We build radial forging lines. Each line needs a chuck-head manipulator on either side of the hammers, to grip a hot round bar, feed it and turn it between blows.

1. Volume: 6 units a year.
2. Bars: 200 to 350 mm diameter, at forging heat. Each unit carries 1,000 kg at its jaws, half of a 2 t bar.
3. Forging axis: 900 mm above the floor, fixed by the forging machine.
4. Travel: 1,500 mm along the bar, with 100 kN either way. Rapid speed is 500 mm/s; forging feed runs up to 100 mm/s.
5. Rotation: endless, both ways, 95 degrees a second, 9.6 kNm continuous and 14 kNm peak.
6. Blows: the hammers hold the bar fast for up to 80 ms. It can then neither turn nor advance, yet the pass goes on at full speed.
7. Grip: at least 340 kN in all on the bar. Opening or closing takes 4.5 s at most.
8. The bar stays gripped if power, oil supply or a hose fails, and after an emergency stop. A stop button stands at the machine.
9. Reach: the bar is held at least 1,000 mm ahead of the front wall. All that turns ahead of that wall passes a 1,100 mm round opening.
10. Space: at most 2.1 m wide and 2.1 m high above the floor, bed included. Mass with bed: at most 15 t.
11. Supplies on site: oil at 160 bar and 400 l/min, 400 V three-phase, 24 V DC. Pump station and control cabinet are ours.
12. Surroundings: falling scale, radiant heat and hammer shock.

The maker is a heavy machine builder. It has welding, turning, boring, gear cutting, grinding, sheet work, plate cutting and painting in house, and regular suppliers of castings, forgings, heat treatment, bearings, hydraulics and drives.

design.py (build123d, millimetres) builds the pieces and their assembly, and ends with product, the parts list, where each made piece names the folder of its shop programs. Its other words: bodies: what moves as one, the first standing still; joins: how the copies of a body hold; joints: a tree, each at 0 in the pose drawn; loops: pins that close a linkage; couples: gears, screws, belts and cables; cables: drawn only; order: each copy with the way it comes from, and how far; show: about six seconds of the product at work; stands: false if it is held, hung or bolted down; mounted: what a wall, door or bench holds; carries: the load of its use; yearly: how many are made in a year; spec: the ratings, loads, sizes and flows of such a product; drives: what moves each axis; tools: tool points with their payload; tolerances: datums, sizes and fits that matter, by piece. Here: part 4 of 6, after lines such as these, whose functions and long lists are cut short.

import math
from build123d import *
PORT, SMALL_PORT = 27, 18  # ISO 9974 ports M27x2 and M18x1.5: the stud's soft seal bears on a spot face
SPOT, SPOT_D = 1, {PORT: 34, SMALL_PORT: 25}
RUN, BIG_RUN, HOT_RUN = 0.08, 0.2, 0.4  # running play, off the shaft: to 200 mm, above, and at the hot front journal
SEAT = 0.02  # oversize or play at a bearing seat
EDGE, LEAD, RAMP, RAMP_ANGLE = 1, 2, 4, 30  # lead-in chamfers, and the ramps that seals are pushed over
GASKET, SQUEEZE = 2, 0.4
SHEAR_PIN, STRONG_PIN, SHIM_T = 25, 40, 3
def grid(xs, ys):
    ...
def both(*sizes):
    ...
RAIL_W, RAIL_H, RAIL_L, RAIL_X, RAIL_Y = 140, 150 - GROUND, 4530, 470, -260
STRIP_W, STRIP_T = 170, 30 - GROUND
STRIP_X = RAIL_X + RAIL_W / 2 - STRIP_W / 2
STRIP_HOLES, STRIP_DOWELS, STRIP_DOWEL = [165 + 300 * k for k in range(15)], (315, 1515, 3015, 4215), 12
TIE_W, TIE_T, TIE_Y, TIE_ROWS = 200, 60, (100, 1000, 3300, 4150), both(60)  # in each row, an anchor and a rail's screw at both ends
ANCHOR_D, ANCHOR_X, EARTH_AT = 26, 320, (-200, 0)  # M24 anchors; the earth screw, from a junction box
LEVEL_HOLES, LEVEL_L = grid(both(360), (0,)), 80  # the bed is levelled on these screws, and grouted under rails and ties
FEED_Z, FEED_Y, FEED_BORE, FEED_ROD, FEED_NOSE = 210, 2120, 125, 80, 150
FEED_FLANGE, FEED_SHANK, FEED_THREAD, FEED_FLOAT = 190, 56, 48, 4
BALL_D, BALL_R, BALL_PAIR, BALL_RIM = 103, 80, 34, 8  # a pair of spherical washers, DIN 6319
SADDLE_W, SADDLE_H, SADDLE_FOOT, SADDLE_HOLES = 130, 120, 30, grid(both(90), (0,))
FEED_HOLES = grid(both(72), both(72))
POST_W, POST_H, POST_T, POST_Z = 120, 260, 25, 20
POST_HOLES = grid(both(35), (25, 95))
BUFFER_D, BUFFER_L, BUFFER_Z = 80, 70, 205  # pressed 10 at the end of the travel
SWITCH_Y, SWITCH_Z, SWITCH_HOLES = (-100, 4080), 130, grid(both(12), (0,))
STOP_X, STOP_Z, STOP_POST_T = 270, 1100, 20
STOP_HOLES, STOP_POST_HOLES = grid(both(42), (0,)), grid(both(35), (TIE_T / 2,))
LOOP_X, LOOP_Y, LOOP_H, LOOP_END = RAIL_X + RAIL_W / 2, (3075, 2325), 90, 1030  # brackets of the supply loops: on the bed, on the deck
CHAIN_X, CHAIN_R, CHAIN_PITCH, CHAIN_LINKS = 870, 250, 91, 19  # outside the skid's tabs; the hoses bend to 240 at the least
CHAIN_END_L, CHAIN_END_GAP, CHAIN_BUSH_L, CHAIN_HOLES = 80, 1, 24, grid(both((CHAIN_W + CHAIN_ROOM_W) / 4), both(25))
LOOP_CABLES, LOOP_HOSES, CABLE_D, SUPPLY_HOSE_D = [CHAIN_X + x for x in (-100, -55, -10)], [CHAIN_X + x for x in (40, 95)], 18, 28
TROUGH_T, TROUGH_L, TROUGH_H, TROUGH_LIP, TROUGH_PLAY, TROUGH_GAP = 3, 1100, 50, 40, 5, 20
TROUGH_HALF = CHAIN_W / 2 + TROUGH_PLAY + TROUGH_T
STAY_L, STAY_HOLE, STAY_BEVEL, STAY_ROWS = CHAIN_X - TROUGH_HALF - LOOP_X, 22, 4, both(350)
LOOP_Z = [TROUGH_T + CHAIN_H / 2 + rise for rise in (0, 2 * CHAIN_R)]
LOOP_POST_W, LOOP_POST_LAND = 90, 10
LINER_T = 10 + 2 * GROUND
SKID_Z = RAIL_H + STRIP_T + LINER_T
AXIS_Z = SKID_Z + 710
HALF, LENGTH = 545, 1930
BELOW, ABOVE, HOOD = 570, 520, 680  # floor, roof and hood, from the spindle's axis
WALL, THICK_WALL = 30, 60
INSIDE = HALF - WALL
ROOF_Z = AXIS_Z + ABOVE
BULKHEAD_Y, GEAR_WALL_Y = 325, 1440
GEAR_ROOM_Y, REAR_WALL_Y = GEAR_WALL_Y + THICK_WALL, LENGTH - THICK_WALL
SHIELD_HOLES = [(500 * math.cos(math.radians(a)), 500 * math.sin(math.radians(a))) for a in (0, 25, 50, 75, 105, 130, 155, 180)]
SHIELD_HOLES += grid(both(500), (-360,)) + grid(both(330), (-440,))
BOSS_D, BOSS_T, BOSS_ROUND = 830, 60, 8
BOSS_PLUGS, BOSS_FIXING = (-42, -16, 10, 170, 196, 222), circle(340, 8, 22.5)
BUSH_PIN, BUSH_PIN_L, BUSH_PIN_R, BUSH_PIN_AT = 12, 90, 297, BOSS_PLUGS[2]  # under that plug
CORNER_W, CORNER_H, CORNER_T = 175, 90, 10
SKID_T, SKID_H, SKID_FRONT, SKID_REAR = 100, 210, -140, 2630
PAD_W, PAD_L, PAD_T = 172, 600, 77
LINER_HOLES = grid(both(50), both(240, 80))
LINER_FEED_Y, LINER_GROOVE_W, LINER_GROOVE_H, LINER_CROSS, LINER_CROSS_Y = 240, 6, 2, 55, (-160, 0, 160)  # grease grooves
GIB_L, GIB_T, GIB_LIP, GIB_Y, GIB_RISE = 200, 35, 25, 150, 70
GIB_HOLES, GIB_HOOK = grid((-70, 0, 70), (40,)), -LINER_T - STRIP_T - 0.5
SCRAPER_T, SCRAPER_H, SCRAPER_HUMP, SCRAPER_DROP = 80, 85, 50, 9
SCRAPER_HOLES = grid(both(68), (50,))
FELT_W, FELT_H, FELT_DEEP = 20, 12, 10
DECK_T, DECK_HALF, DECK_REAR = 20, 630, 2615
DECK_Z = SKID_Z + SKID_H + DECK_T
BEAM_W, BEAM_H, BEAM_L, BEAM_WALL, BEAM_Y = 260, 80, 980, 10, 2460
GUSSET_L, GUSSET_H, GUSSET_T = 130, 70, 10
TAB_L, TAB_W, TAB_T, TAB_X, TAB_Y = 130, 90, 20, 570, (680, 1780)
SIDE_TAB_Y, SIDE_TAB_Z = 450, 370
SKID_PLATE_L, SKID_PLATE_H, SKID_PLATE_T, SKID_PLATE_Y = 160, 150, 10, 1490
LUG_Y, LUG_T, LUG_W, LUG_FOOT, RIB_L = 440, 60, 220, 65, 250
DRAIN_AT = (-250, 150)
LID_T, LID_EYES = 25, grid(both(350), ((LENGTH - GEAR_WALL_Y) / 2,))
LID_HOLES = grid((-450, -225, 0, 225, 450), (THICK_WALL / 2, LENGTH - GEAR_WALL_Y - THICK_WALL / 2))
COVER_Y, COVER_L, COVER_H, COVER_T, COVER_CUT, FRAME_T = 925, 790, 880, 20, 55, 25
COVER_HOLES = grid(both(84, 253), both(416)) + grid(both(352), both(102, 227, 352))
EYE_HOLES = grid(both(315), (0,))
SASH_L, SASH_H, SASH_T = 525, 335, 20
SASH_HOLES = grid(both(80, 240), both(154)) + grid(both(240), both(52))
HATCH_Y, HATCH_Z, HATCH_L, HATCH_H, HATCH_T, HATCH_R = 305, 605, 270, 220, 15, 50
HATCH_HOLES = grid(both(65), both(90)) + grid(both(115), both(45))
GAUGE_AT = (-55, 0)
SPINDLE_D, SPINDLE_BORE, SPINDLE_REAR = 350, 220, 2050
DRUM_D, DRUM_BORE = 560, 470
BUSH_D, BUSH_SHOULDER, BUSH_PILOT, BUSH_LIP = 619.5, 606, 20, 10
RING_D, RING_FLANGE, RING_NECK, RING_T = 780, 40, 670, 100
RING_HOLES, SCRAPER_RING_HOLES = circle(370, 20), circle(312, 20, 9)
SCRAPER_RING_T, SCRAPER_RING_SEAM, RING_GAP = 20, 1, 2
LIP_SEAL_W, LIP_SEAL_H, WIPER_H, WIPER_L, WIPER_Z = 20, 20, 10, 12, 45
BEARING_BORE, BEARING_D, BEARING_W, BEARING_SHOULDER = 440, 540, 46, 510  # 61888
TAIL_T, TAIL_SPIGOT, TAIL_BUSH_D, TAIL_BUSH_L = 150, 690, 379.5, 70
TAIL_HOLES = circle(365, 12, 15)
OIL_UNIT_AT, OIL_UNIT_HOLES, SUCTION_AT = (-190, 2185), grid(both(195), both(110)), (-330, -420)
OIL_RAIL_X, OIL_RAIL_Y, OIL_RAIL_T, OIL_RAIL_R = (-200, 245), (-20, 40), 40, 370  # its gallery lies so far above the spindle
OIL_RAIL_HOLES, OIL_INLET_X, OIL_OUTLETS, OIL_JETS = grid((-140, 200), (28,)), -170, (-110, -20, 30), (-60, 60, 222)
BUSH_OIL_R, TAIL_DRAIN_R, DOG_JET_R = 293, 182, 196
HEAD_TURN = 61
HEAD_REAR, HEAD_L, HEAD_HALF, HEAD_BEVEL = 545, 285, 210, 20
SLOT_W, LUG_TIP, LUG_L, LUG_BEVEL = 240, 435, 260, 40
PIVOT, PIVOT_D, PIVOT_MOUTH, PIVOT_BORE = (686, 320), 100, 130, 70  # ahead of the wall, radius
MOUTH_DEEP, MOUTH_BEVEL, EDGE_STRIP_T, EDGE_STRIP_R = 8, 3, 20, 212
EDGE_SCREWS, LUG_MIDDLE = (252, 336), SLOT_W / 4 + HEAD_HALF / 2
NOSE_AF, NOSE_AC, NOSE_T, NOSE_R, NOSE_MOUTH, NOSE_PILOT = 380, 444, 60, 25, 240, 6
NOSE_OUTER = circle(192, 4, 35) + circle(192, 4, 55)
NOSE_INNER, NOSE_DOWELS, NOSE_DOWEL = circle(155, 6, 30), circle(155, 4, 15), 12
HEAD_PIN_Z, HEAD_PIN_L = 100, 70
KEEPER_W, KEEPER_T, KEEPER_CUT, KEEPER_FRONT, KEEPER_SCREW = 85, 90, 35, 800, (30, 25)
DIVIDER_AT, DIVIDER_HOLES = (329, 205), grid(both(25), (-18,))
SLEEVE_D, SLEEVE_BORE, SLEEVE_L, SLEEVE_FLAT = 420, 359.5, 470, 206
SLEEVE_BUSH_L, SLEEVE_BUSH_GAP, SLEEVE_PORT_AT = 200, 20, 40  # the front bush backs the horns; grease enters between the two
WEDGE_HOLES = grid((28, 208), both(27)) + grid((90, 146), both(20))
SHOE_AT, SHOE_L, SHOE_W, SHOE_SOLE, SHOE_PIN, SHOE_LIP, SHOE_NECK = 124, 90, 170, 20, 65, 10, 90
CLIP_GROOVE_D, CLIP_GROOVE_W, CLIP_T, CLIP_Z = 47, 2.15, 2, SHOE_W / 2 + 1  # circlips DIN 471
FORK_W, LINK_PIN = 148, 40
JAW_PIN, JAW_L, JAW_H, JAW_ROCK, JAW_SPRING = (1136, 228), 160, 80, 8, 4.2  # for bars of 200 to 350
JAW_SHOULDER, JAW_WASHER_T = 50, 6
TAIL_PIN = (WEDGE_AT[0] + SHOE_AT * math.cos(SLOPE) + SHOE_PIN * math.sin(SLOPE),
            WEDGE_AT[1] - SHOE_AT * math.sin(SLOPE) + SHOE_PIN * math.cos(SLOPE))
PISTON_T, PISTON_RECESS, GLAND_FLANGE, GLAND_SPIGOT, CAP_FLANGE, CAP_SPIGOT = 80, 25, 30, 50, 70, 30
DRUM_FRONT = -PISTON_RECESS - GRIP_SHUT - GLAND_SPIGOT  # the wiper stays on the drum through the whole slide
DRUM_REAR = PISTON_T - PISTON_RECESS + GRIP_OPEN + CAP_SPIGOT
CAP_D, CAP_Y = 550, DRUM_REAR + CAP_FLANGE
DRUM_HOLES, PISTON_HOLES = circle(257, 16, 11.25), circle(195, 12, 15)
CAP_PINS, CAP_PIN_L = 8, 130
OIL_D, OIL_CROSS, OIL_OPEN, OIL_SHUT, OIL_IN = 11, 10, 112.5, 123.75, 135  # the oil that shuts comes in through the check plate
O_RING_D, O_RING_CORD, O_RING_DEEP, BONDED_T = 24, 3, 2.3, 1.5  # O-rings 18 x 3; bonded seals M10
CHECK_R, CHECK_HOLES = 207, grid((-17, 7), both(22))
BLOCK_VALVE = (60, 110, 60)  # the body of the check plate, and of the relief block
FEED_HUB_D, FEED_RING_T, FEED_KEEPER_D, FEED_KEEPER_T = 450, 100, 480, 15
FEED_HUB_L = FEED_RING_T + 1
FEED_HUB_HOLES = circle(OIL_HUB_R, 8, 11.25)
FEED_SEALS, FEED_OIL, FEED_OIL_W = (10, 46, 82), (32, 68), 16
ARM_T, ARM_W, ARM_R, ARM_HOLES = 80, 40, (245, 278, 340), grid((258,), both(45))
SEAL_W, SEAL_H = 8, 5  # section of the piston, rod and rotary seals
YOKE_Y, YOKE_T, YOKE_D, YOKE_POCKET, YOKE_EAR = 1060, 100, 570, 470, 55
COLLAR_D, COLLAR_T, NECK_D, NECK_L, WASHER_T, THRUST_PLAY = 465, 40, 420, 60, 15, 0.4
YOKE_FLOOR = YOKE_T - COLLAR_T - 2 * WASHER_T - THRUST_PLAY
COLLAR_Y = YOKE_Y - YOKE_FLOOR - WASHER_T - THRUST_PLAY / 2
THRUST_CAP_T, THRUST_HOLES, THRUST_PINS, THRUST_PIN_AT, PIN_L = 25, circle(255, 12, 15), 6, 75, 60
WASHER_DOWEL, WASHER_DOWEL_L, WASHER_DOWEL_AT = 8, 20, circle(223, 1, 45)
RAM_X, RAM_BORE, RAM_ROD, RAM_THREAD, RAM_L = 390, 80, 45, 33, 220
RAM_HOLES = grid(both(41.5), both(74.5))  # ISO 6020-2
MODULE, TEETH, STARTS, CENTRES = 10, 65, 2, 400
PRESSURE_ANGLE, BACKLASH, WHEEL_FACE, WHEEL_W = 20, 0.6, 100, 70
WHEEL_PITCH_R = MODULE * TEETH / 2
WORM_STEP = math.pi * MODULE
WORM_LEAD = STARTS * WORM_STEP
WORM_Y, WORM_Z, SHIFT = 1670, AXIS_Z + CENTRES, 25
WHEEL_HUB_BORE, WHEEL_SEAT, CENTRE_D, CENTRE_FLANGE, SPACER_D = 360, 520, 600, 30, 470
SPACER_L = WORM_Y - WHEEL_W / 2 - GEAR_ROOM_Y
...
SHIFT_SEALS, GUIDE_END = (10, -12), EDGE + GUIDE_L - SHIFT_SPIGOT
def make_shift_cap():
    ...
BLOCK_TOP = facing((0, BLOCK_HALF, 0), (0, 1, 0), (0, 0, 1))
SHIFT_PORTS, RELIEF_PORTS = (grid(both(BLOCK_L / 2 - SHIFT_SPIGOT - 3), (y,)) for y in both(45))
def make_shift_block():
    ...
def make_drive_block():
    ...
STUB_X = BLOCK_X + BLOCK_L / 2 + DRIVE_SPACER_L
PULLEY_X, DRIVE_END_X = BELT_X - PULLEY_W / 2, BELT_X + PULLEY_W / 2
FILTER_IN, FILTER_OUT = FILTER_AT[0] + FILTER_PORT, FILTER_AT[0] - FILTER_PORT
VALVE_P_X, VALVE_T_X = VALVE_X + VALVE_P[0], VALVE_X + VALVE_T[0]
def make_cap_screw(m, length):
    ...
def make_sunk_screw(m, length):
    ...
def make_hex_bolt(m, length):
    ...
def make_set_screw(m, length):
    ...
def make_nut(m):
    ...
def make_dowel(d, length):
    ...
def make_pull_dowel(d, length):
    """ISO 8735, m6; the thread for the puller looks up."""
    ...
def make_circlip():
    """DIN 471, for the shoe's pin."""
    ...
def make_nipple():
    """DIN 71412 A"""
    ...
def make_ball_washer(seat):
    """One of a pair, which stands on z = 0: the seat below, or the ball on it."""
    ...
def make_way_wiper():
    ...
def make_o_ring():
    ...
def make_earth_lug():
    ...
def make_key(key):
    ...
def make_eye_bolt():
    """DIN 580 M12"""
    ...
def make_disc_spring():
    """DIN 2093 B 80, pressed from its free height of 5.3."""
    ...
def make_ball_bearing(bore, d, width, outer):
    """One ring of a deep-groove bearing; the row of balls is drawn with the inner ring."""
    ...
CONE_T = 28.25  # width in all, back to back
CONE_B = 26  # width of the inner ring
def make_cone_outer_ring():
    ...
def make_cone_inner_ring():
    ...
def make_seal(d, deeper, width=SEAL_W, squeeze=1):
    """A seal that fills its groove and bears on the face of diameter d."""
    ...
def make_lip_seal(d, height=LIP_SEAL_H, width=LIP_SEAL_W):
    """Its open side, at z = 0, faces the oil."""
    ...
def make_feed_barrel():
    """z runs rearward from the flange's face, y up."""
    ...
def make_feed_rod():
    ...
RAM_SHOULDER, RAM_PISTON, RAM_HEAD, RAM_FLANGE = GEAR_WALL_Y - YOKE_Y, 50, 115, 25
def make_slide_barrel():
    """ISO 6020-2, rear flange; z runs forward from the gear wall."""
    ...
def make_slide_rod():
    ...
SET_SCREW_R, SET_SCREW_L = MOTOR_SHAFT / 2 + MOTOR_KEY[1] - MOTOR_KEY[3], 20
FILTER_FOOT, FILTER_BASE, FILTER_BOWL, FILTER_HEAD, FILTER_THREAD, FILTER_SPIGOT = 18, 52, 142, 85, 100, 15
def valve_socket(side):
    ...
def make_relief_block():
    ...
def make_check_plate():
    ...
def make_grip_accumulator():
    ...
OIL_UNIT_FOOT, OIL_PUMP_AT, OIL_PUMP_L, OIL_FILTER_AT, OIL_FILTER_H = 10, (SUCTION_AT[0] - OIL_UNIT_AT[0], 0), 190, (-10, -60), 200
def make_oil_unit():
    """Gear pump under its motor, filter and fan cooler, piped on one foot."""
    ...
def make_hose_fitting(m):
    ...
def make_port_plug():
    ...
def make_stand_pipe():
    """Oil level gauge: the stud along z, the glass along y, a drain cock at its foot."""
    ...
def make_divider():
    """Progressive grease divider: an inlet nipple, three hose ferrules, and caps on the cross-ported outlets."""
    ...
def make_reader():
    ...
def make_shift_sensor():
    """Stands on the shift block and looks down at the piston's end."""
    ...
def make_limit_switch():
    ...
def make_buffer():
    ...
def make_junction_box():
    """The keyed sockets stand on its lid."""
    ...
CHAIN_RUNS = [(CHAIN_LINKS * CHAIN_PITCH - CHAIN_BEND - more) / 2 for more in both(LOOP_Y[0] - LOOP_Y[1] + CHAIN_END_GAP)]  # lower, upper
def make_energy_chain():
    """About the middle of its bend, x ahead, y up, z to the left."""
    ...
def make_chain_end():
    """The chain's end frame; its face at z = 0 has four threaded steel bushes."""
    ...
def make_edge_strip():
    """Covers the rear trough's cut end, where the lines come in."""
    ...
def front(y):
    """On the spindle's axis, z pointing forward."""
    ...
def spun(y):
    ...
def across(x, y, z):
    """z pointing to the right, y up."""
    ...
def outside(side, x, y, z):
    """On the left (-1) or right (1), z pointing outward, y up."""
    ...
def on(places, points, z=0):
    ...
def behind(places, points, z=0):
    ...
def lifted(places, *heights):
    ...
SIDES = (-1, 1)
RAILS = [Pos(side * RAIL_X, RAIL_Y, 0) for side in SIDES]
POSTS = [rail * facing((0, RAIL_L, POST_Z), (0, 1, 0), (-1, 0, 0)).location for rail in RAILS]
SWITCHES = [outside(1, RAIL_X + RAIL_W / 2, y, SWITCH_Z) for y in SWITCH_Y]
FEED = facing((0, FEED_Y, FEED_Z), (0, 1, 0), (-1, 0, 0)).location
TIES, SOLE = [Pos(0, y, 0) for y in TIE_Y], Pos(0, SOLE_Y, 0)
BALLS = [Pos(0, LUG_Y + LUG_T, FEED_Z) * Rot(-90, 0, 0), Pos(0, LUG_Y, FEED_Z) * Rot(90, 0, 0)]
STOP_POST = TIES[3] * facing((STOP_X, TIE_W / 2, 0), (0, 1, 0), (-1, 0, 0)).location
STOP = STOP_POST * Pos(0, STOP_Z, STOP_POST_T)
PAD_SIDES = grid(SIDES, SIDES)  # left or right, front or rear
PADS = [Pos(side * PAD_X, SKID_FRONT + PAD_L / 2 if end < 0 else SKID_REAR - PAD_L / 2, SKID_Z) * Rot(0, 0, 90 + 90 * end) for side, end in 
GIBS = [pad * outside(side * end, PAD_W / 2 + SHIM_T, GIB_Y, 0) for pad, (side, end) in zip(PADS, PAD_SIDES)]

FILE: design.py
SCRAPERS = [pad * facing((0, -PAD_L / 2, -SCRAPER_DROP), (0, -1, 0), (1, 0, 0)).location for pad in PADS]
FRAMES = [outside(side, HALF, COVER_Y, AXIS_Z) for side in SIDES]
COVERS = lifted(FRAMES, FRAME_T + GASKET - SQUEEZE)
HATCH = outside(-1, HALF + GASKET - SQUEEZE, HATCH_Y, HATCH_Z)
LID = Pos(0, GEAR_WALL_Y, AXIS_Z + HOOD + GASKET - SQUEEZE)
ROOF = Pos(0, 0, ROOF_Z)
RING, TAIL, YOKE = front(-BOSS_T), front(REAR_WALL_Y + TAIL_T), front(YOKE_Y)
RAMS = on(front(GEAR_WALL_Y), grid(both(RAM_X), (0,)))
HEAD, NOSE = spun(-HEAD_REAR), spun(-HEAD_REAR - HEAD_L)
LUGS = [HEAD * turn for turn in STATIONS]
KEEPERS = on(LUGS, [(HEAD_HALF, HEAD_HALF)], KEEPER_FRONT - KEEPER_T - HEAD_REAR)
DIVIDERS = [lug * Pos(*DIVIDER_AT) * Rot(0, 180, 0) for lug in LUGS]
GLAND, CAP, PISTON = spun(DRUM_FRONT + GLAND_SPIGOT), spun(CAP_Y), spun(PISTON_T - PISTON_RECESS)
FEED_RING, FEED_KEEPER = front(CAP_Y + FEED_HUB_L - 0.5), spun(CAP_Y + FEED_HUB_L + FEED_KEEPER_T)
CHECK_PLATE = spun(CAP_Y + FEED_HUB_L) * CHECK_FACE.location
PLANES = [spun(0) * turn * facing((0, 0, 0), (0, 1, 0), (0, 0, 1)).location for turn in STATIONS]
WEDGES, HUBS, JAWS = [plane * WEDGE for plane in PLANES], on(PLANES, [PIVOT]), on(PLANES, [JAW_PIN])
SHOES, SHOE_PINS = on(WEDGES, [(SHOE_AT, 0)]), on(PLANES, [TAIL_PIN])
CENTRE = spun(WORM_Y + WHEEL_W / 2 + CENTRE_FLANGE)
READER = front(GEAR_ROOM_Y) * Rot(0, 180, 0)
TOP_GAP = -WHEEL_PITCH_R * math.radians((HEAD_TURN - 90 + 180 / TEETH) % (360 / TEETH) - 180 / TEETH)
WORM = facing((0, WORM_Y, WORM_Z), (1, 0, 0), (0, 0, -1)).location * Rot(0, 0, -360 * (TOP_GAP + WORM_STEP / 2) / WORM_LEAD)
SHIFT_BLOCK, DRIVE_BLOCK = across(-BLOCK_X, WORM_Y, WORM_Z), across(BLOCK_X, WORM_Y, WORM_Z)
SHELVES = [Pos(side * SHELF_X, WORM_Y, WORM_Z - BLOCK_HALF - SHIM_T - SHELF_T) for side in SIDES]
SHIFT_CAPS = lifted([SHIFT_BLOCK, SHIFT_BLOCK * FLIP], BLOCK_L / 2)
TAPERS = [SHIFT_BLOCK * Pos(0, 0, TAPER_SEATS[1]), SHIFT_BLOCK * Pos(0, 0, TAPER_SEATS[0]) * FLIP]
DRIVE_BEARINGS = lifted(DRIVE_BLOCK, -BLOCK_L / 2, BLOCK_L / 2 - DRIVE_BEARING_W)
WHEEL_BEARINGS = [front(GEAR_ROOM_Y), front(REAR_WALL_Y + BEARING_W)]
SHAFT_END = WORM * Pos(0, 0, TAPER_SEATS[0] - BLOCK_X - TAPER_T) * FLIP
PISTON_COVER = SHIFT_BLOCK * Pos(0, 0, -SHIFT_L / 2 - PISTON_COVER_T)
RELIEF = SHIFT_BLOCK * BLOCK_TOP.location * Pos(0, RELIEF_Y) * Rot(0, 0, 90)
SEAL_COVER, GUARD = across(HALF + GASKET - SQUEEZE, WORM_Y, WORM_Z), across(HALF + GUARD_BACK_T, WORM_Y - GUARD_WORM_X, WORM_Z)
OIL_RAIL, OIL_UNIT, FRONT_BUSH = front(REAR_WALL_Y) * Pos(0, OIL_RAIL_R), Pos(*OIL_UNIT_AT, DECK_Z), front(THICK_WALL - BUSH_LIP)
MOTOR, MOTOR_SEAT = across(0, MOTOR_Y, WORM_Z), Pos(0, MOTOR_Y, WORM_Z - MOTOR_H - SEAT_T)
FILTER = ROOF * Pos(*FILTER_AT, SUPPLY_STEP)
FLASKS = on(ROOF, grid((FLASK_X,), FLASK_Y), SUPPLY_H)
*VALVES, GRIP_FACE = on(ROOF, grid((VALVE_X,), VALVE_Y), VALVES_H)
GRIP_VALVE = GRIP_FACE * Pos(0, 0, 2 * SANDWICH_H)
VALVE_PLUGS = [valve * valve_socket(1).location for valve in VALVES] + [GRIP_VALVE * valve_socket(-1).location]
GALLERY_ENDS = [(FILTER_IN, GALLERY_Z), (FILTER_OUT, GALLERY_Z)]
VALVE_GALLERIES = [(VALVE_P_X, VALVE_P_Z), (VALVE_T_X, RETURN_Z)]
VALVE_OUTLETS = [across(VALVES_X[1], y + port_y, ROOF_Z + z) for y in VALVE_Y for port_y, z in ((VALVE_A[1], VALVE_A_Z), (VALVE_B[1], VALVE_B_Z))]
BOXES = [TIES[3] * Pos(0, 0, TIE_T), Pos(*BOX_AT, DECK_Z)]
LOOP_BRACKETS = [Pos(0, y, z) * Rot(90, 0, 0) for y, z in zip(LOOP_Y, LOOP_Z)]
CHAIN_ENDS = on(LOOP_BRACKETS, [(CHAIN_X, 0)], WALL)
CHAIN = CHAIN_ENDS[0] * Pos(0, CHAIN_R, CHAIN_END_L + CHAIN_RUNS[0]) * Rot(0, -90, 0)
TROUGHS = [Pos(CHAIN_X, LOOP_Y[0] - WALL / 2 + y, 0) for y in both((WALL + TROUGH_L) / 2 + TROUGH_GAP)]


def on_roof(points, y, way, x_dir=(1, 0, 0)):
    return [facing((x, y, ROOF_Z + z), (0, way, 0), x_dir).location for x, z in points]


AT = {
    "Rail": RAILS,
    "Bed tie": TIES,
    "Cylinder sole": [SOLE],
    "Rail screw": [outside(side, RAIL_X + RAIL_W / 2, y, TIE_T / 2) for side, y in grid(SIDES, RAIL_SCREWS)],
    "Levelling screw": on([*TIES, SOLE], LEVEL_HOLES, LEVEL_L),
    "Cylinder bracket": [Pos(0, FEED_Y, FEED_Z) * Rot(90, 0, 0)],
    "Loop bracket": LOOP_BRACKETS,
    "Loop post": on(LOOP_BRACKETS[1], [(LOOP_X - LOOP_POST_LAND, DECK_Z - LOOP_Z[1])], WALL),
    "Trough stay": on(TROUGHS, grid((-TROUGH_HALF,), STAY_ROWS)),
    "Chain trough": TROUGHS,
    "Trough screw": on(TROUGHS, TROUGH_HOLES[:2], TROUGH_H + TROUGH_T),
    "Edge strip": on(TROUGHS[1], [(0, TROUGH_L / 2)]),
    "Energy chain": [CHAIN],
    "Chain end": CHAIN_ENDS,
    "Chain screw": behind(CHAIN_ENDS, CHAIN_HOLES, -WALL),
    "Guide strip": [Pos(side * STRIP_X, RAIL_Y + RAIL_L / 2, RAIL_H) * Rot(0, 0, 90 - 90 * side) for side in SIDES],
    "Strip screw": on(RAILS, grid((0,), STRIP_HOLES), RAIL_H + STRIP_T - 2),
    "Strip dowel": on(RAILS, grid((0,), STRIP_DOWELS), RAIL_H - 24),
    "Buffer post": POSTS,
    "Post screw": on(POSTS, POST_HOLES, POST_T),
    "Buffer": behind(POSTS, [(0, BUFFER_Z)]),
    "Limit switch": SWITCHES,
    "Switch screw": on(SWITCHES, SWITCH_HOLES, 30),
    "Feed barrel": [FEED],
    "Feed rod": [FEED],
    "Feed screw": on(FEED, FEED_HOLES, 30),
    "Feed nut": lifted(BALLS[1], BALL_PAIR),
    "Ball seat": BALLS,
    "Ball washer": BALLS,
    "Barrel saddle": [TIES[2] * Pos(0, 0, TIE_T) * Rot(90, 0, 0)],
    "Saddle screw": on(TIES[2], SADDLE_HOLES, TIE_T + SADDLE_FOOT),
    "Junction box": BOXES,
    "Box screw": on(BOXES, BOX_HOLES, 5),
    "Earth lug": on(BOXES, [EARTH_AT]),
    "Earth screw": on(BOXES, [EARTH_AT], 2),
    "Floor": [Pos(0, THICK_WALL, AXIS_Z - BELOW)],
    "Front wall": [front(THICK_WALL)],
    "Bulkhead": [front(BULKHEAD_Y + WALL)],
    "Gear wall": [front(GEAR_ROOM_Y)],
    "Rear wall": [front(LENGTH)],
    "Shelf": SHELVES,
    "Left wall": [across(-HALF, 0, AXIS_Z)],
    "Right wall": [across(INSIDE, 0, AXIS_Z)],
    "Roof": [Pos(0, 0, ROOF_Z - WALL)],
    "Front boss": [front(0)],
    "Corner plate": on(front(0), grid(both(HALF - CORNER_W / 2), (CORNER_H / 2 - BELOW,))),
    "Cover frame": FRAMES,
    "Skid": [across(x, 0, SKID_Z) for x in (-HALF - SKID_T, HALF)],
    "Guide pad": PADS,
    "Deck": [Pos(0, 0, DECK_Z - DECK_T)],
    "Deck beam": [across(0, BEAM_Y, DECK_Z + BEAM_H / 2)],
    "Gusset": [facing((side * BEAM_L / 2, BEAM_Y + end * (BEAM_W - BEAM_WALL) / 2 + side * GUSSET_T / 2, DECK_Z), (0, -side, 0), (side, 0, 0)).location for side, end in PAD_SIDES],
    "Skid tab": [Pos(side * TAB_X, y, SKID_Z + SKID_H) * Rot(0, 0, 90 - 90 * side) for side, y in grid(SIDES, TAB_Y)] + [Pos(-HALF - SKID_T, SIDE_TAB_Y, SIDE_TAB_Z) * Rot(0, 0, 180)],
    "Skid plate": [outside(-1, HALF + SKID_T, SKID_PLATE_Y, SKID_Z + SKID_H / 2 - 10)],
    "Feed lug": [Pos(0, LUG_Y + LUG_T, FEED_Z) * Rot(90, 0, 0)],
    "Feed rib": [facing((x - WALL / 2, LUG_Y, AXIS_Z - BELOW), (1, 0, 0), (0, -1, 0)).location for x in both(LUG_W / 2 - WALL)],
    "Motor bracket": [facing((x + WALL / 2, LENGTH, WORM_Z - MOTOR_H - SEAT_T), (-1, 0, 0), (0, 1, 0)).location for x in SEAT_X],
    "Boss plug": [front(0) * radial(angle, BOSS_D / 2, BOSS_T / 2).location for angle in BOSS_PLUGS],
    "Wall plug": on(front(THICK_WALL), SHIELD_HOLES, 25) + on(LID, LID_EYES, LID_T),
    "Drain plug": behind(Pos(0, THICK_WALL, AXIS_Z - BELOW), [DRAIN_AT], -SPOT),
    "Liner": behind(PADS, [(0, 0)]),
    "Liner screw": behind(PADS, LINER_HOLES, 2 - LINER_T),
    "Grease nipple": on(PADS, [(0, -LINER_FEED_Y)], PAD_T),
    "Gib shim": lifted(GIBS, -SHIM_T),
    "Gib": GIBS,
    "Gib screw": on(GIBS, GIB_HOLES, GIB_T),
    "Scraper block": SCRAPERS,
    "Way wiper": on(SCRAPERS, [(0, FELT_DEEP)], SCRAPER_T / 2),
    "Scraper screw": on(SCRAPERS, SCRAPER_HOLES, SCRAPER_T - 20),
    "Cover gasket": lifted(FRAMES, FRAME_T),
    "Side cover": COVERS,
    "Cover bolt": on(COVERS, COVER_HOLES, COVER_T),
    "Eye bolt": on(COVERS, EYE_HOLES, COVER_T),
    "Window gasket": lifted(COVERS, COVER_T),
    "Window pane": lifted(COVERS, COVER_T + GASKET - SQUEEZE),
    "Window frame": lifted(COVERS, COVER_T),
    "Window screw": on(COVERS, SASH_HOLES, COVER_T + SASH_T - 9),
    "Small gasket": lifted(HATCH, SQUEEZE - GASKET),
    "Small cover": [HATCH],
    "Small cover bolt": on(HATCH, HATCH_HOLES, HATCH_T),
    "Stand pipe": on(HATCH, [GAUGE_AT], HATCH_T),
    "Lid gasket": lifted(LID, SQUEEZE - GASKET),
    "Hood lid": [LID],
    "Lid screw": on(LID, LID_HOLES, LID_T - 0.5),
    "Front bush": [FRONT_BUSH],
    "Bush pin": [front(0) * radial(BUSH_PIN_AT, BUSH_PIN_R, BOSS_T / 2).location],
    "Pilot seal": lifted(RING, PILOT_SEAL),
    "Front seal": lifted(RING, BUSH_PILOT),
    "Retaining ring": [RING],
    "Ring screw": on(RING, RING_HOLES, RING_FLANGE - 15),
    "Wiper pack": lifted(RING, WIPER_Z),
    "Scraper ring": lifted([RING, RING * STATIONS[2]], RING_T),
    "Scraper ring screw": on(RING, SCRAPER_RING_HOLES, RING_T + SCRAPER_RING_T - 11),
    "Rear cover": [TAIL],
    "Rear cover screw": behind(TAIL, TAIL_HOLES, TAIL_FLANGE - 40),
    "Rear bush": lifted(TAIL, LIP_SEAL_W),
    "Rear seal": behind(TAIL, [(0, 0)], LIP_SEAL_W),
    "Cover seal": lifted(TAIL, TAIL_SEAL),
    "Oil rail": [OIL_RAIL],
    "Oil rail screw": on(OIL_RAIL, OIL_RAIL_HOLES, OIL_RAIL_T),
    "Oil fitting": on(OIL_RAIL * OIL_RAIL_TOP.location, grid(OIL_OUTLETS, (0,))) + [PISTON_COVER * COVER_PORT.location, YOKE * YOKE_PORT.location] + behind(FRONT_BUSH, [(0, BUSH_OIL_R)]),
    "Oil unit": [OIL_UNIT],
    "Oil unit screw": on(OIL_UNIT, OIL_UNIT_HOLES, OIL_UNIT_FOOT),
    "Suction fitting": behind(front(LENGTH), [SUCTION_AT], -SPOT),
    "Delivery fitting": behind(front(LENGTH), [(OIL_INLET_X, OIL_RAIL_R)], -SPOT),
    "Slide barrel": RAMS,
    "Slide rod": RAMS,
    "Slide screw": on(RAMS, RAM_HOLES, RAM_FLANGE),
    "Slide nut": lifted(RAMS, RAM_SHOULDER + YOKE_T),
    "Thrust yoke": [YOKE],
    "Thrust washer": lifted(YOKE, YOKE_FLOOR, YOKE_T - WASHER_T),
    "Thrust cap": lifted(YOKE, YOKE_T),
    "Washer dowel": [place for z in (YOKE_FLOOR, YOKE_T) for place in on(YOKE, WASHER_DOWEL_AT, z - WASHER_DOWEL_L / 2)],
    "Thrust screw": on(YOKE, THRUST_HOLES, YOKE_T + THRUST_CAP_T),
    "Thrust hub": [spun(COLLAR_Y)],
    "Thrust pin": [spun(COLLAR_Y) * plane.location for plane in spokes(THRUST_PINS, NECK_D / 2 - 1 - PIN_L, THRUST_PIN_AT)],
    "Spindle": [spun(0)],
    "Drive dog": [spun(WORM_Y) * plane.location for plane in spokes(4, (SPINDLE_D - BIG_RUN) / 2, 0)],
    "Head": [HEAD],
    "Head pin": [HEAD * plane.location for plane in spokes(4, HEAD_HALF - 1 - HEAD_PIN_L, HEAD_PIN_Z)],
    "Nose plate": [NOSE],
    "Nose screw": on(NOSE, NOSE_OUTER + NOSE_INNER, NOSE_T - 20),
    "Nose dowel": on(NOSE, NOSE_DOWELS, NOSE_PILOT - 20),
    "Lug strip": on(LUGS, grid((0,), both(LUG_MIDDLE)), LUG_L),
    "Lug screw": on(LUGS, LUG_SCREWS, LUG_L + EDGE_STRIP_T - 1),
    "Pin keeper": KEEPERS,
    "Keeper screw": [keeper * Pos(KEEPER_SCREW[0], KEEPER_W - 25, KEEPER_SCREW[1]) * Rot(-90, 0, 0) for keeper in KEEPERS],
    "Grease divider": DIVIDERS,
    "Divider screw": on(DIVIDERS, DIVIDER_HOLES, 30),
    "Drum": [spun(DRUM_REAR)],
    "Gland": [GLAND],
    "Gland screw": on(GLAND, DRUM_HOLES, GLAND_T - 18),
    "Sleeve seal": lifted(GLAND, GLAND_SEALS[0]),
    "Sleeve wiper": lifted(GLAND, GLAND_WIPER),
    "Drum seal": lifted(GLAND, GLAND_SEALS[1]) + lifted(CAP, CAP_SEAL) + lifted(PISTON, PISTON_SEAL),
    "Spindle seal": lifted(CAP, CAP_SEAL) + lifted(PISTON, PISTON_SEAL),
    "Oil plug": [GLAND * radial(OIL_OPEN, DRUM_D / 2 - 1, GLAND_T - GLAND_FLANGE / 2).location, CAP * radial(OIL_OPEN, CAP_D / 2 - 1, CAP_FLANGE / 2).location,
                 TAIL * radial(90, RING_D / 2 - 1, TAIL_OIL).location, *[OIL_RAIL * end.location for end in OIL_RAIL_ENDS]],
    "O-ring": on(GLAND, GLAND_O_RING, GLAND_SPIGOT + O_RING_DEEP / 2) + on(CAP, GLAND_O_RING, CAP_FLANGE - O_RING_DEEP / 2) + on(CAP, CAP_O_RINGS, O_RING_DEEP / 2)
    + on(TAIL, [(0, OIL_RAIL_R)], TAIL_FLANGE - O_RING_DEEP / 2),
    "Grease fitting": [spun(0) * plane.location for plane in SLEEVE_PORTS] + [plane * LEVER_PORT.location for plane in PLANES] + [shoe * SHOE_PORTS[0].location for shoe in SHOES],
    "Grease plug": [shoe * SHOE_PORTS[1].location for shoe in SHOES],
    "Drum cap": [CAP],
    "Cap screw": behind(CAP, DRUM_HOLES, 28),
    "Cap pin": [CAP * plane.location for plane in spokes(CAP_PINS, CAP_D / 2 - 1 - CAP_PIN_L, CAP_FLANGE / 2)],
    "Feed hub": [spun(CAP_Y + FEED_HUB_L)],
    "Feed ring": [FEED_RING],
    "Rotary seal": lifted(FEED_RING, *FEED_SEALS),
    "Feed keeper": [FEED_KEEPER],
    "Feed hub screw": behind(FEED_KEEPER, FEED_HUB_HOLES),
    "Check plate": [CHECK_PLATE],
    "Check screw": on(CHECK_PLATE, CHECK_HOLES, 30),
    "Grip accumulator": lifted(CHECK_PLATE, BLOCK_VALVE[2]),
    "Torque arm": lifted(FEED_RING, -ARM_T),
    "Arm screw": behind(FEED_RING, ARM_HOLES, -ARM_T),
    "Feed fitting": [FEED_RING * radial(angle, CAP_D / 2, z).location for angle, z in zip(FEED_PORTS, FEED_OIL)],
    "Piston": [PISTON],
    "Spigot seal": lifted(PISTON, SPIGOT_SEAL),
    "Bonded seal": behind(PISTON, PISTON_HOLES, 20),
    "Piston screw": behind(PISTON, PISTON_HOLES, 20 - BONDED_T),
    "Sleeve": [spun(0)],
    "Sleeve bush": lifted(spun(0), SLEEVE_L - 2 * SLEEVE_BUSH_L - SLEEVE_BUSH_GAP, SLEEVE_L - SLEEVE_BUSH_L),
    "Horn": PLANES,
    "Wedge plate": WEDGES,
    "Wedge screw": on(WEDGES, WEDGE_HOLES, -14),
    "Shoe": SHOES,
    "Shoe pin": SHOE_PINS,
    "Shoe circlip": lifted([pin * turn for pin in SHOE_PINS for turn in (Rot(), FLIP)], CLIP_Z),
    "Lever": PLANES,
    "Lever bush": [hub * turn * Pos(0, 0, HUB_L / 2) for hub in HUBS for turn in (Rot(), FLIP)],
    "Main pin": lifted(HUBS, 0.5 - HEAD_HALF),
    "Jaw": JAWS,
    "Jaw pin": JAWS,
    "Jaw screw": lifted(JAWS, JAW_STEP + JAW_WASHER_T),
    "Jaw spring": lifted(JAWS, FORK_W / 2),
    "Jaw washer": lifted(JAWS, JAW_STEP),
    "Wheel hub": [spun(REAR_WALL_Y + BEARING_W)],
    "Wheel centre": [CENTRE],
    "Wheel pin": [CENTRE * plane.location for plane in spokes(4, WHEEL_SEAT / 2 - 1 - PIN_L, CENTRE_FLANGE + WHEEL_W / 2, 45)],
    "Wheel rim": lifted(CENTRE, CENTRE_FLANGE + WHEEL_W / 2),
    "Rim screw": behind(CENTRE, RIM_HOLES),
    "Wheel spacer": [front(GEAR_ROOM_Y + SPACER_L), front(REAR_WALL_Y)],
    "Wheel bearing inner ring": WHEEL_BEARINGS,
    "Wheel bearing outer ring": WHEEL_BEARINGS,
    "Encoder ring": [front(CODE_RING_Y)],
    "Encoder head": [READER],
    "Encoder screw": on(READER, READER_HOLES, 30),
    "Worm": [WORM],
    "Worm shaft": [WORM],
    "Worm pin": [WORM * Pos(0, 55, WORM_PIN_X) * Rot(90, 0, 0)],
    "Worm spacer": lifted(WORM, WORM_SPACER_X),
    "Cone spacer": lifted(SHIFT_BLOCK, TAPER_SEATS[0] - CONE_T + CONE_B),
    "Shaft washer": [SHAFT_END],
    "Shaft screw": lifted(SHAFT_END, SHAFT_WASHER_T),
    "Shaft key": [WORM * plane.location for plane in spokes(2, SHAFT_D / 2, SHAFT_KEY_X)],
    "Taper bearing inner ring": TAPERS,
    "Taper bearing outer ring": TAPERS,
    "Shift piston": [SHIFT_BLOCK],
    "Piston cover": [PISTON_COVER],
    "Piston cover screw": behind(PISTON_COVER, PISTON_COVER_HOLES),
    "Shift block": [SHIFT_BLOCK],
    "Shift cap": SHIFT_CAPS,
    "Shift bush": lifted(SHIFT_CAPS, GUIDE_END - GUIDE_L),
    "Shift cap screw": on(SHIFT_CAPS, SHIFT_HOLES, SHIFT_CAP_T),
    "Shift rod seal": lifted(SHIFT_CAPS, SHIFT_SEALS[0]),
    "Shift cap seal": lifted(SHIFT_CAPS, SHIFT_SEALS[1]),
    "Shift piston seal": lifted(SHIFT_BLOCK, -SEAL_W / 2),
    "Shift fitting": on(SHIFT_BLOCK * BLOCK_TOP.location, SHIFT_PORTS),
    "Relief block": [RELIEF],
    "Relief screw": on(RELIEF, RELIEF_HOLES, 30),
    "Shift sensor": [SHIFT_BLOCK * BLOCK_TOP.location],
    "Sensor screw": on(SHIFT_BLOCK * BLOCK_TOP.location, SENSOR_HOLES, 30),
    "Drive block": [DRIVE_BLOCK],
    "Block shim": lifted(SHELVES, SHELF_T),

    "Block screw": on(SHELVES, BLOCK_HOLES, SHELF_T + SHIM_T + BLOCK_FOOT),
    "Block dowel": on(SHELVES, BLOCK_DOWELS, SHELF_T - 30),
    "Drive bearing inner ring": DRIVE_BEARINGS,
    "Drive bearing outer ring": DRIVE_BEARINGS,
    "Drive spacer": lifted(DRIVE_BLOCK, DRIVE_BEARING_W - BLOCK_L / 2, BLOCK_L / 2),
    "Drive bush": [WORM],
    "Pulley shaft": [WORM],
    "Flange screw": on(WORM, STUB_SCREWS, STUB_X + STUB_FLANGE),
    "Flange dowel": on(WORM, STUB_DOWELS, STUB_X - 15),
    "Seal gasket": lifted(SEAL_COVER, SQUEEZE - GASKET),
    "Seal cover": [SEAL_COVER],
    "Seal cover screw": on(SEAL_COVER, SEAL_COVER_HOLES, SEAL_COVER_T),
    "Shaft seal": lifted(SEAL_COVER, SEAL_COVER_T - SHAFT_SEAL_W - EDGE),
    "Pulley key": [WORM * radial(180, STUB_D / 2, BELT_X).location],
    "Worm pulley": [WORM * Pos(0, 0, PULLEY_X) * Rot(0, 0, 180)],
    "Drive end plate": lifted(WORM, DRIVE_END_X),
    "End plate screw": on(WORM, DRIVE_END_HOLES, DRIVE_END_X + DRIVE_END_T),
    "Motor seat": [MOTOR_SEAT],
    "Seat washer": on(MOTOR_SEAT, SEAT_HOLES, SEAT_T),
    "Seat bolt": on(MOTOR_SEAT, SEAT_HOLES, SEAT_T + 3),
    "Motor stator": [MOTOR],
    "Motor rotor": [MOTOR],
    "Motor bolt": on(MOTOR_SEAT, MOTOR_HOLES, SEAT_T + MOTOR_FOOT),
    "Motor pulley": lifted(MOTOR, PULLEY_X),
    "Pulley screw": [MOTOR * radial(0, SET_SCREW_R + SET_SCREW_L, BELT_X).location],
    "Belt": [across(BELT_X, WORM_Y, WORM_Z)],
    "Belt guard": lifted(GUARD, STANDOFF_L + GUARD_T),
    "Guard back": lifted(GUARD, -GUARD_BACK_T),
    "Guard screw": on(GUARD * Pos(GUARD_WORM_X, 0), GUARD_BACK_HOLES) + on(GUARD, GUARD_HOLES, STANDOFF_L + GUARD_T),
    "Standoff": on(GUARD, GUARD_HOLES),
    "Cable gland": behind(front(LENGTH), REAR_WALL_WAYS),
    "Supply manifold": [ROOF],
    "Valve manifold": [ROOF],
    "Manifold screw": on(ROOF, SUPPLY_HOLES + VALVES_HOLES, 50),
    "Port plug": on_roof(GALLERY_ENDS, SUPPLY_Y[0], -1) + on_roof(GALLERY_ENDS, SUPPLY_Y[2], 1) + on_roof(VALVE_GALLERIES, VALVES_Y[1], 1),
    "Supply fitting": [across(SUPPLY_X[1], y, ROOF_Z + z) for y, z in ((SUPPLY_INLET_Y, GALLERY_Z), (RETURN_Y, RETURN_Z))],
    "Valve fitting": VALVE_OUTLETS,
    "Elbow": [outside(-1, -SUPPLY_X[0], y, ROOF_Z + z) for y, z in ((FLASK_Y[1], PRESSURE_Z), (RETURN_Y, RETURN_Z))]
    + on_roof(VALVE_GALLERIES, VALVES_Y[0], -1, (-1, 0, 0)) + [facing((VALVES_X[1], DAMPER_Y, ROOF_Z + RETURN_Z), (1, 0, 0), (0, 0, 1)).location],
    "Pressure tube": [ROOF],
    "Return tube": [ROOF],
    "Accumulator": FLASKS,
    "Gas cap": lifted(FLASKS, FLASK_H - 22),
    "Damper": [ROOF * Pos(VALVES_X[1] + ELBOW_OUT, DAMPER_Y, RETURN_Z + ELBOW_ARM)],
    "Filter base": [FILTER],
    "Filter bowl": lifted(FILTER, FILTER_BASE),
    "Filter head": lifted(FILTER, FILTER_BASE + FILTER_BOWL),
    "Filter screw": on(FILTER, FILTER_HOLES, FILTER_FOOT),
    "Valve": VALVES,
    "Valve screw": on(VALVES, VALVE_HOLES, 30),
    "Reducing plate": [GRIP_FACE],
    "Stroke meter": lifted(GRIP_FACE, SANDWICH_H),
    "Grip valve": [GRIP_VALVE],
    "Stack screw": on(GRIP_VALVE, VALVE_HOLES, 30),
    "Valve plug": VALVE_PLUGS,
    "Grommet": on(ROOF, ROOF_HOSES) + on(LOOP_BRACKETS, grid(LOOP_CABLES, (0,)), WALL),
    "Hose grommet": on(LOOP_BRACKETS, grid(LOOP_HOSES, (0,)), WALL),
    "Stop post": [STOP_POST],
    "Stop post screw": on(STOP_POST, STOP_POST_HOLES, STOP_POST_T),
    "Stop station": [STOP],
    "Stop button": lifted(STOP, 55),
    "Stop screw": on(STOP, STOP_HOLES, 8),
}


def placed(name, piece):
    return [place * piece for place in AT[name]]


if __name__ == "__main__":
    assembly = Compound(children=[
        *placed("Rail", make_rail()),  # Rail
        *placed("Bed tie", make_bed_tie()),  # Bed tie
        *placed("Cylinder sole", make_cylinder_sole()),  # Cylinder sole
        *placed("Rail screw", make_cap_screw(20, 180)),  # Rail screw
        *placed("Levelling screw", make_hex_bolt(20, LEVEL_L)),  # Levelling screw
        *placed("Cylinder bracket", make_cylinder_bracket()),  # Cylinder bracket
        *placed("Loop bracket", make_loop_bracket()),  # Loop bracket
        *placed("Loop post", make_loop_post()),  # Loop post
        *placed("Trough stay", make_trough_stay()),  # Trough stay
        *placed("Chain trough", make_chain_trough()),  # Chain trough
        *placed("Trough screw", make_cap_screw(8, 16)),  # Trough screw
        *placed("Energy chain", make_energy_chain()),  # Energy chain
        *placed("Chain end", make_chain_end()),  # Chain end
        *placed("Chain screw", make_cap_screw(8, 50)),  # Chain screw
        *placed("Edge strip", make_edge_strip()),  # Edge strip
        *placed("Guide strip", make_guide_strip()),  # Guide strip
        *placed("Strip screw", make_sunk_screw(16, 50)),  # Strip screw
        *placed("Strip dowel", make_dowel(STRIP_DOWEL, 50)),  # Strip dowel
        *placed("Buffer post", make_buffer_post()),  # Buffer post
        *placed("Post screw", make_cap_screw(16, 50)),  # Post screw
        *placed("Buffer", make_buffer()),  # Buffer
        *placed("Limit switch", make_limit_switch()),  # Limit switch
        *placed("Switch screw", make_cap_screw(6, 40)),  # Switch screw
        *placed("Feed barrel", make_feed_barrel()),  # Feed barrel
        *placed("Feed rod", make_feed_rod()),  # Feed rod
        *placed("Feed screw", make_cap_screw(20, 60)),  # Feed screw
        *placed("Feed nut", make_nut(FEED_THREAD)),  # Feed nut
        *placed("Ball seat", make_ball_washer(True)),  # Ball seat
        *placed("Ball washer", make_ball_washer(False)),  # Ball washer
        *placed("Barrel saddle", make_barrel_saddle()),  # Barrel saddle
        *placed("Saddle screw", make_cap_screw(12, 50)),  # Saddle screw
        *placed("Junction box", make_junction_box()),  # Junction box
        *placed("Box screw", make_cap_screw(8, 20)),  # Box screw
        *placed("Earth lug", make_earth_lug()),  # Earth lug
        *placed("Earth screw", make_cap_screw(8, 16)),  # Earth screw
        *placed("Floor", make_floor()),  # Floor
        *placed("Front wall", make_front_wall()),  # Front wall
        *placed("Bulkhead", make_bulkhead()),  # Bulkhead
        *placed("Gear wall", make_gear_wall()),  # Gear wall
        *placed("Rear wall", make_rear_wall()),  # Rear wall
        *placed("Shelf", make_shelf()),  # Shelf
        *placed("Left wall", make_left_wall()),  # Left wall
        *placed("Right wall", make_right_wall()),  # Right wall
        *placed("Roof", make_roof()),  # Roof
        *placed("Front boss", make_front_boss()),  # Front boss
        *placed("Corner plate", make_corner_plate()),  # Corner plate
        *placed("Cover frame", make_cover_frame()),  # Cover frame
        *placed("Skid", make_skid()),  # Skid
        *placed("Guide pad", make_guide_pad()),  # Guide pad
        *placed("Deck", make_deck()),  # Deck
        *placed("Deck beam", make_deck_beam()),  # Deck beam
        *placed("Gusset", make_gusset()),  # Gusset
        *placed("Skid tab", make_skid_tab()),  # Skid tab
        *placed("Skid plate", make_skid_plate()),  # Skid plate
        *placed("Feed lug", make_feed_lug()),  # Feed lug
        *placed("Feed rib", make_feed_rib()),  # Feed rib
        *placed("Motor bracket", make_motor_bracket()),  # Motor bracket
        *placed("Boss plug", make_hex_bolt(16, 20)),  # Boss plug
        *placed("Wall plug", make_set_screw(16, 20)),  # Wall plug
        *placed("Drain plug", make_port_plug()),  # Drain plug
        *placed("Liner", make_liner()),  # Liner
        *placed("Liner screw", make_sunk_screw(8, 20)),  # Liner screw
        *placed("Grease nipple", make_nipple()),  # Grease nipple
        *placed("Gib shim", make_gib_shim()),  # Gib shim
        *placed("Gib", make_gib()),  # Gib
        *placed("Gib screw", make_cap_screw(16, 60)),  # Gib screw
        *placed("Scraper block", make_scraper_block()),  # Scraper block
        *placed("Way wiper", make_way_wiper()),  # Way wiper
        *placed("Scraper screw", make_cap_screw(12, 80)),  # Scraper screw
        *placed("Cover gasket", make_cover_gasket()),  # Cover gasket
        *placed("Side cover", make_side_cover()),  # Side cover
        *placed("Cover bolt", make_hex_bolt(12, 35)),  # Cover bolt
        *placed("Eye bolt", make_eye_bolt()),  # Eye bolt
        *placed("Window gasket", make_window_gasket()),  # Window gasket
        *placed("Window pane", make_window_pane()),  # Window pane
        *placed("Window frame", make_window_frame()),  # Window frame
        *placed("Window screw", make_cap_screw(8, 25)),  # Window screw
        *placed("Small gasket", make_small_gasket()),  # Small gasket
        *placed("Small cover", make_small_cover()),  # Small cover
        *placed("Small cover bolt", make_hex_bolt(10, 35)),  # Small cover bolt
        *placed("Stand pipe", make_stand_pipe()),  # Stand pipe
        *placed("Lid gasket", make_lid_gasket()),  # Lid gasket
        *placed("Hood lid", make_hood_lid()),  # Hood lid
        *placed("Lid screw", make_sunk_screw(12, 45)),  # Lid screw
        *placed("Front bush", make_front_bush()),  # Front bush
        *placed("Bush pin", make_dowel(BUSH_PIN, BUSH_PIN_L)),  # Bush pin
        *placed("Pilot seal", make_seal(BUSH_D, SEAL_H)),  # Pilot seal
        *placed("Front seal", make_lip_seal(DRUM_D)),  # Front seal
        *placed("Retaining ring", make_retaining_ring()),  # Retaining ring
        *placed("Ring screw", make_cap_screw(12, 45)),  # Ring screw
        *placed("Wiper pack", make_seal(DRUM_D, WIPER_H, WIPER_L)),  # Wiper pack
        *placed("Scraper ring", make_scraper_ring()),  # Scraper ring
        *placed("Scraper ring screw", make_cap_screw(10, 25)),  # Scraper ring screw
        *placed("Rear cover", make_rear_cover()),  # Rear cover
        *placed("Rear cover screw", make_cap_screw(16, 70)),  # Rear cover screw
        *placed("Rear bush", make_rear_bush()),  # Rear bush
        *placed("Rear seal", make_lip_seal(SPINDLE_D)),  # Rear seal
        *placed("Cover seal", make_seal(TAIL_SPIGOT, -SEAL_H)),  # Cover seal
        *placed("Oil rail", make_oil_rail()),  # Oil rail
        *placed("Oil rail screw", make_cap_screw(8, 60)),  # Oil rail screw
        *placed("Oil fitting", make_hose_fitting(10)),  # Oil fitting
        *placed("Oil unit", make_oil_unit()),  # Oil unit
        *placed("Oil unit screw", make_cap_screw(8, 25)),  # Oil unit screw
        *placed("Suction fitting", make_hose_fitting(PORT)),  # Suction fitting
        *placed("Delivery fitting", make_hose_fitting(SMALL_PORT)),  # Delivery fitting
        *placed("Slide barrel", make_slide_barrel()),  # Slide barrel
        *placed("Slide rod", make_slide_rod()),  # Slide rod
        *placed("Slide screw", make_cap_screw(16, 50)),  # Slide screw
        *placed("Slide nut", make_nut(RAM_THREAD)),  # Slide nut
        *placed("Thrust yoke", make_thrust_yoke()),  # Thrust yoke
        *placed("Thrust washer", make_thrust_washer()),  # Thrust washer
        *placed("Thrust cap", make_thrust_cap()),  # Thrust cap
        *placed("Washer dowel", make_dowel(WASHER_DOWEL, WASHER_DOWEL_L)),  # Washer dowel
        *placed("Thrust screw", make_cap_screw(12, 45)),  # Thrust screw
        *placed("Thrust hub", make_thrust_hub()),  # Thrust hub
        *placed("Thrust pin", make_pull_dowel(25, 60)),  # Thrust pin
        *placed("Spindle", make_spindle()),  # Spindle
        *placed("Drive dog", make_drive_dog()),  # Drive dog
        *placed("Head", make_head()),  # Head
        *placed("Head pin", make_pull_dowel(40, 70)),  # Head pin
        *placed("Nose plate", make_nose_plate()),  # Nose plate
        *placed("Nose screw", make_cap_screw(12, 60)),  # Nose screw
        *placed("Nose dowel", make_dowel(12, 50)),  # Nose dowel
        *placed("Lug strip", make_lug_strip()),  # Lug strip
        *placed("Lug screw", make_sunk_screw(16, 50)),  # Lug screw
        *placed("Pin keeper", make_pin_keeper()),  # Pin keeper
        *placed("Keeper screw", make_cap_screw(12, 80)),  # Keeper screw
        *placed("Grease divider", make_divider()),  # Grease divider
        *placed("Divider screw", make_cap_screw(6, 40)),  # Divider screw
        *placed("Drum", make_drum()),  # Drum
        *placed("Gland", make_gland()),  # Gland
        *placed("Gland screw", make_cap_screw(16, 40)),  # Gland screw
        *placed("Sleeve seal", make_seal(SLEEVE_D, SEAL_H)),  # Sleeve seal
        *placed("Sleeve wiper", make_seal(SLEEVE_D, SEAL_H, squeeze=0.5)),  # Sleeve wiper
        *placed("Drum seal", make_seal(DRUM_BORE, -SEAL_H)),  # Drum seal
        *placed("Spindle seal", make_seal(SPINDLE_D, SEAL_H)),  # Spindle seal
        *placed("Oil plug", make_set_screw(SMALL_PORT, 10)),  # Oil plug
        *placed("O-ring", make_o_ring()),  # O-ring
        *placed("Grease fitting", make_hose_fitting(8)),  # Grease fitting
        *placed("Grease plug", make_set_screw(8, 8)),  # Grease plug
        *placed("Drum cap", make_drum_cap()),  # Drum cap
        *placed("Cap screw", make_cap_screw(16, 70)),  # Cap screw
        *placed("Cap pin", make_pull_dowel(25, 130)),  # Cap pin
        *placed("Feed hub", make_feed_hub()),  # Feed hub
        *placed("Feed ring", make_feed_ring()),  # Feed ring
        *placed("Rotary seal", make_seal(FEED_HUB_D, SEAL_H)),  # Rotary seal
        *placed("Feed keeper", make_feed_keeper()),  # Feed keeper
        *placed("Feed hub screw", make_cap_screw(12, 140)),  # Feed hub screw
        *placed("Check plate", make_check_plate()),  # Check plate
        *placed("Check screw", make_cap_screw(6, 40)),  # Check screw
        *placed("Grip accumulator", make_grip_accumulator()),  # Grip accumulator
        *placed("Torque arm", make_torque_arm()),  # Torque arm
        *placed("Arm screw", make_cap_screw(12, 100)),  # Arm screw
        *placed("Feed fitting", make_hose_fitting(SMALL_PORT)),  # Feed fitting
        *placed("Piston", make_piston()),  # Piston
        *placed("Spigot seal", make_seal(SLEEVE_D, SEAL_H)),  # Spigot seal
        *placed("Bonded seal", make_sleeve_shape(10.7, 16, BONDED_T)),  # Bonded seal
        *placed("Piston screw", make_cap_screw(10, 60)),  # Piston screw
        *placed("Sleeve", make_sleeve()),  # Sleeve
        *placed("Sleeve bush", make_sleeve_bush()),  # Sleeve bush
        *placed("Horn", make_horn()),  # Horn
        *placed("Wedge plate", make_wedge_plate()),  # Wedge plate
        *placed("Wedge screw", make_cap_screw(10, 25)),  # Wedge screw
        *placed("Shoe", make_shoe()),  # Shoe
        *placed("Shoe pin", make_shoe_pin()),  # Shoe pin
        *placed("Shoe circlip", make_circlip()),  # Shoe circlip
        *placed("Lever", make_lever()),  # Lever
        *placed("Lever bush", make_lever_bush()),  # Lever bush
        *placed("Main pin", make_main_pin()),  # Main pin
        *placed("Jaw", make_jaw()),  # Jaw
        *placed("Jaw pin", make_jaw_pin()),  # Jaw pin
        *placed("Jaw screw", make_hex_bolt(20, 30)),  # Jaw screw
        *placed("Jaw spring", make_disc_spring()),  # Jaw spring
        *placed("Jaw washer", make_sleeve_shape(21, 50, JAW_WASHER_T)),  # Jaw washer
        *placed("Wheel hub", make_wheel_hub()),  # Wheel hub
        *placed("Wheel centre", make_wheel_centre()),  # Wheel centre
        *placed("Wheel pin", make_pull_dowel(25, 60)),  # Wheel pin
        *placed("Wheel rim", make_wheel_rim()),  # Wheel rim
        *placed("Rim screw", make_cap_screw(16, 60)),  # Rim screw
        *placed("Wheel spacer", make_wheel_spacer()),  # Wheel spacer
        *placed("Wheel bearing inner ring", make_ball_bearing(BEARING_BORE, BEARING_D, BEARING_W, False)),  # Wheel bearing inner ring
        *placed("Wheel bearing outer ring", make_ball_bearing(BEARING_BORE, BEARING_D, BEARING_W, True)),  # Wheel bearing outer ring
        *placed("Encoder ring", make_sleeve_shape(SPACER_D, BEARING_D, CODE_RING_W)),  # Encoder ring
        *placed("Encoder head", make_reader()),  # Encoder head
        *placed("Encoder screw", make_cap_screw(6, 40)),  # Encoder screw
        *placed("Worm", make_worm()),  # Worm
        *placed("Worm shaft", make_worm_shaft()),  # Worm shaft
        *placed("Worm pin", make_dowel(20, 110)),  # Worm pin
        *placed("Worm spacer", make_worm_spacer()),  # Worm spacer
        *placed("Cone spacer", make_cone_spacer()),  # Cone spacer
        *placed("Shaft washer", make_shaft_washer()),  # Shaft washer
        *placed("Shaft screw", make_cap_screw(20, 60)),  # Shaft screw
        *placed("Shaft key", make_key(SHAFT_KEY)),  # Shaft key
        *placed("Taper bearing inner ring", make_cone_inner_ring()),  # Taper bearing inner ring
        *placed("Taper bearing outer ring", make_cone_outer_ring()),  # Taper bearing outer ring
        *placed("Shift piston", make_shift_piston()),  # Shift piston
        *placed("Piston cover", make_piston_cover()),  # Piston cover
        *placed("Piston cover screw", make_cap_screw(6, 30)),  # Piston cover screw
        *placed("Shift block", make_shift_block()),  # Shift block
        *placed("Shift cap", make_shift_cap()),  # Shift cap
        *placed("Shift bush", make_sleeve_shape(SHIFT_ROD, GUIDE_D + 2 * SEAT, GUIDE_L, EDGE / 2)),  # Shift bush
        *placed("Shift cap screw", make_cap_screw(12, 45)),  # Shift cap screw
        *placed("Shift rod seal", make_seal(SHIFT_ROD, SEAL_H)),  # Shift rod seal
        *placed("Shift cap seal", make_seal(SHIFT_MOUTH, -SEAL_H)),  # Shift cap seal
        *placed("Shift piston seal", make_seal(SHIFT_BORE, -SHIFT_SEAL_H)),  # Shift piston seal
        *placed("Shift fitting", make_hose_fitting(SMALL_PORT)),  # Shift fitting
        *placed("Relief block", make_relief_block()),  # Relief block
        *placed("Relief screw", make_cap_screw(6, 40)),  # Relief screw
        *placed("Shift sensor", make_shift_sensor()),  # Shift sensor
        *placed("Sensor screw", make_cap_screw(6, 40)),  # Sensor screw
        *placed("Drive block", make_drive_block()),  # Drive block
        *placed("Block shim", make_block_shim()),  # Block shim
        *placed("Block screw", make_cap_screw(20, 80)),  # Block screw
        *placed("Block dowel", make_dowel(16, 70)),  # Block dowel
        *placed("Drive bearing inner ring", make_ball_bearing(DRIVE_D, DRIVE_BEARING_D, DRIVE_BEARING_W, False)),  # Drive bearing inner ring
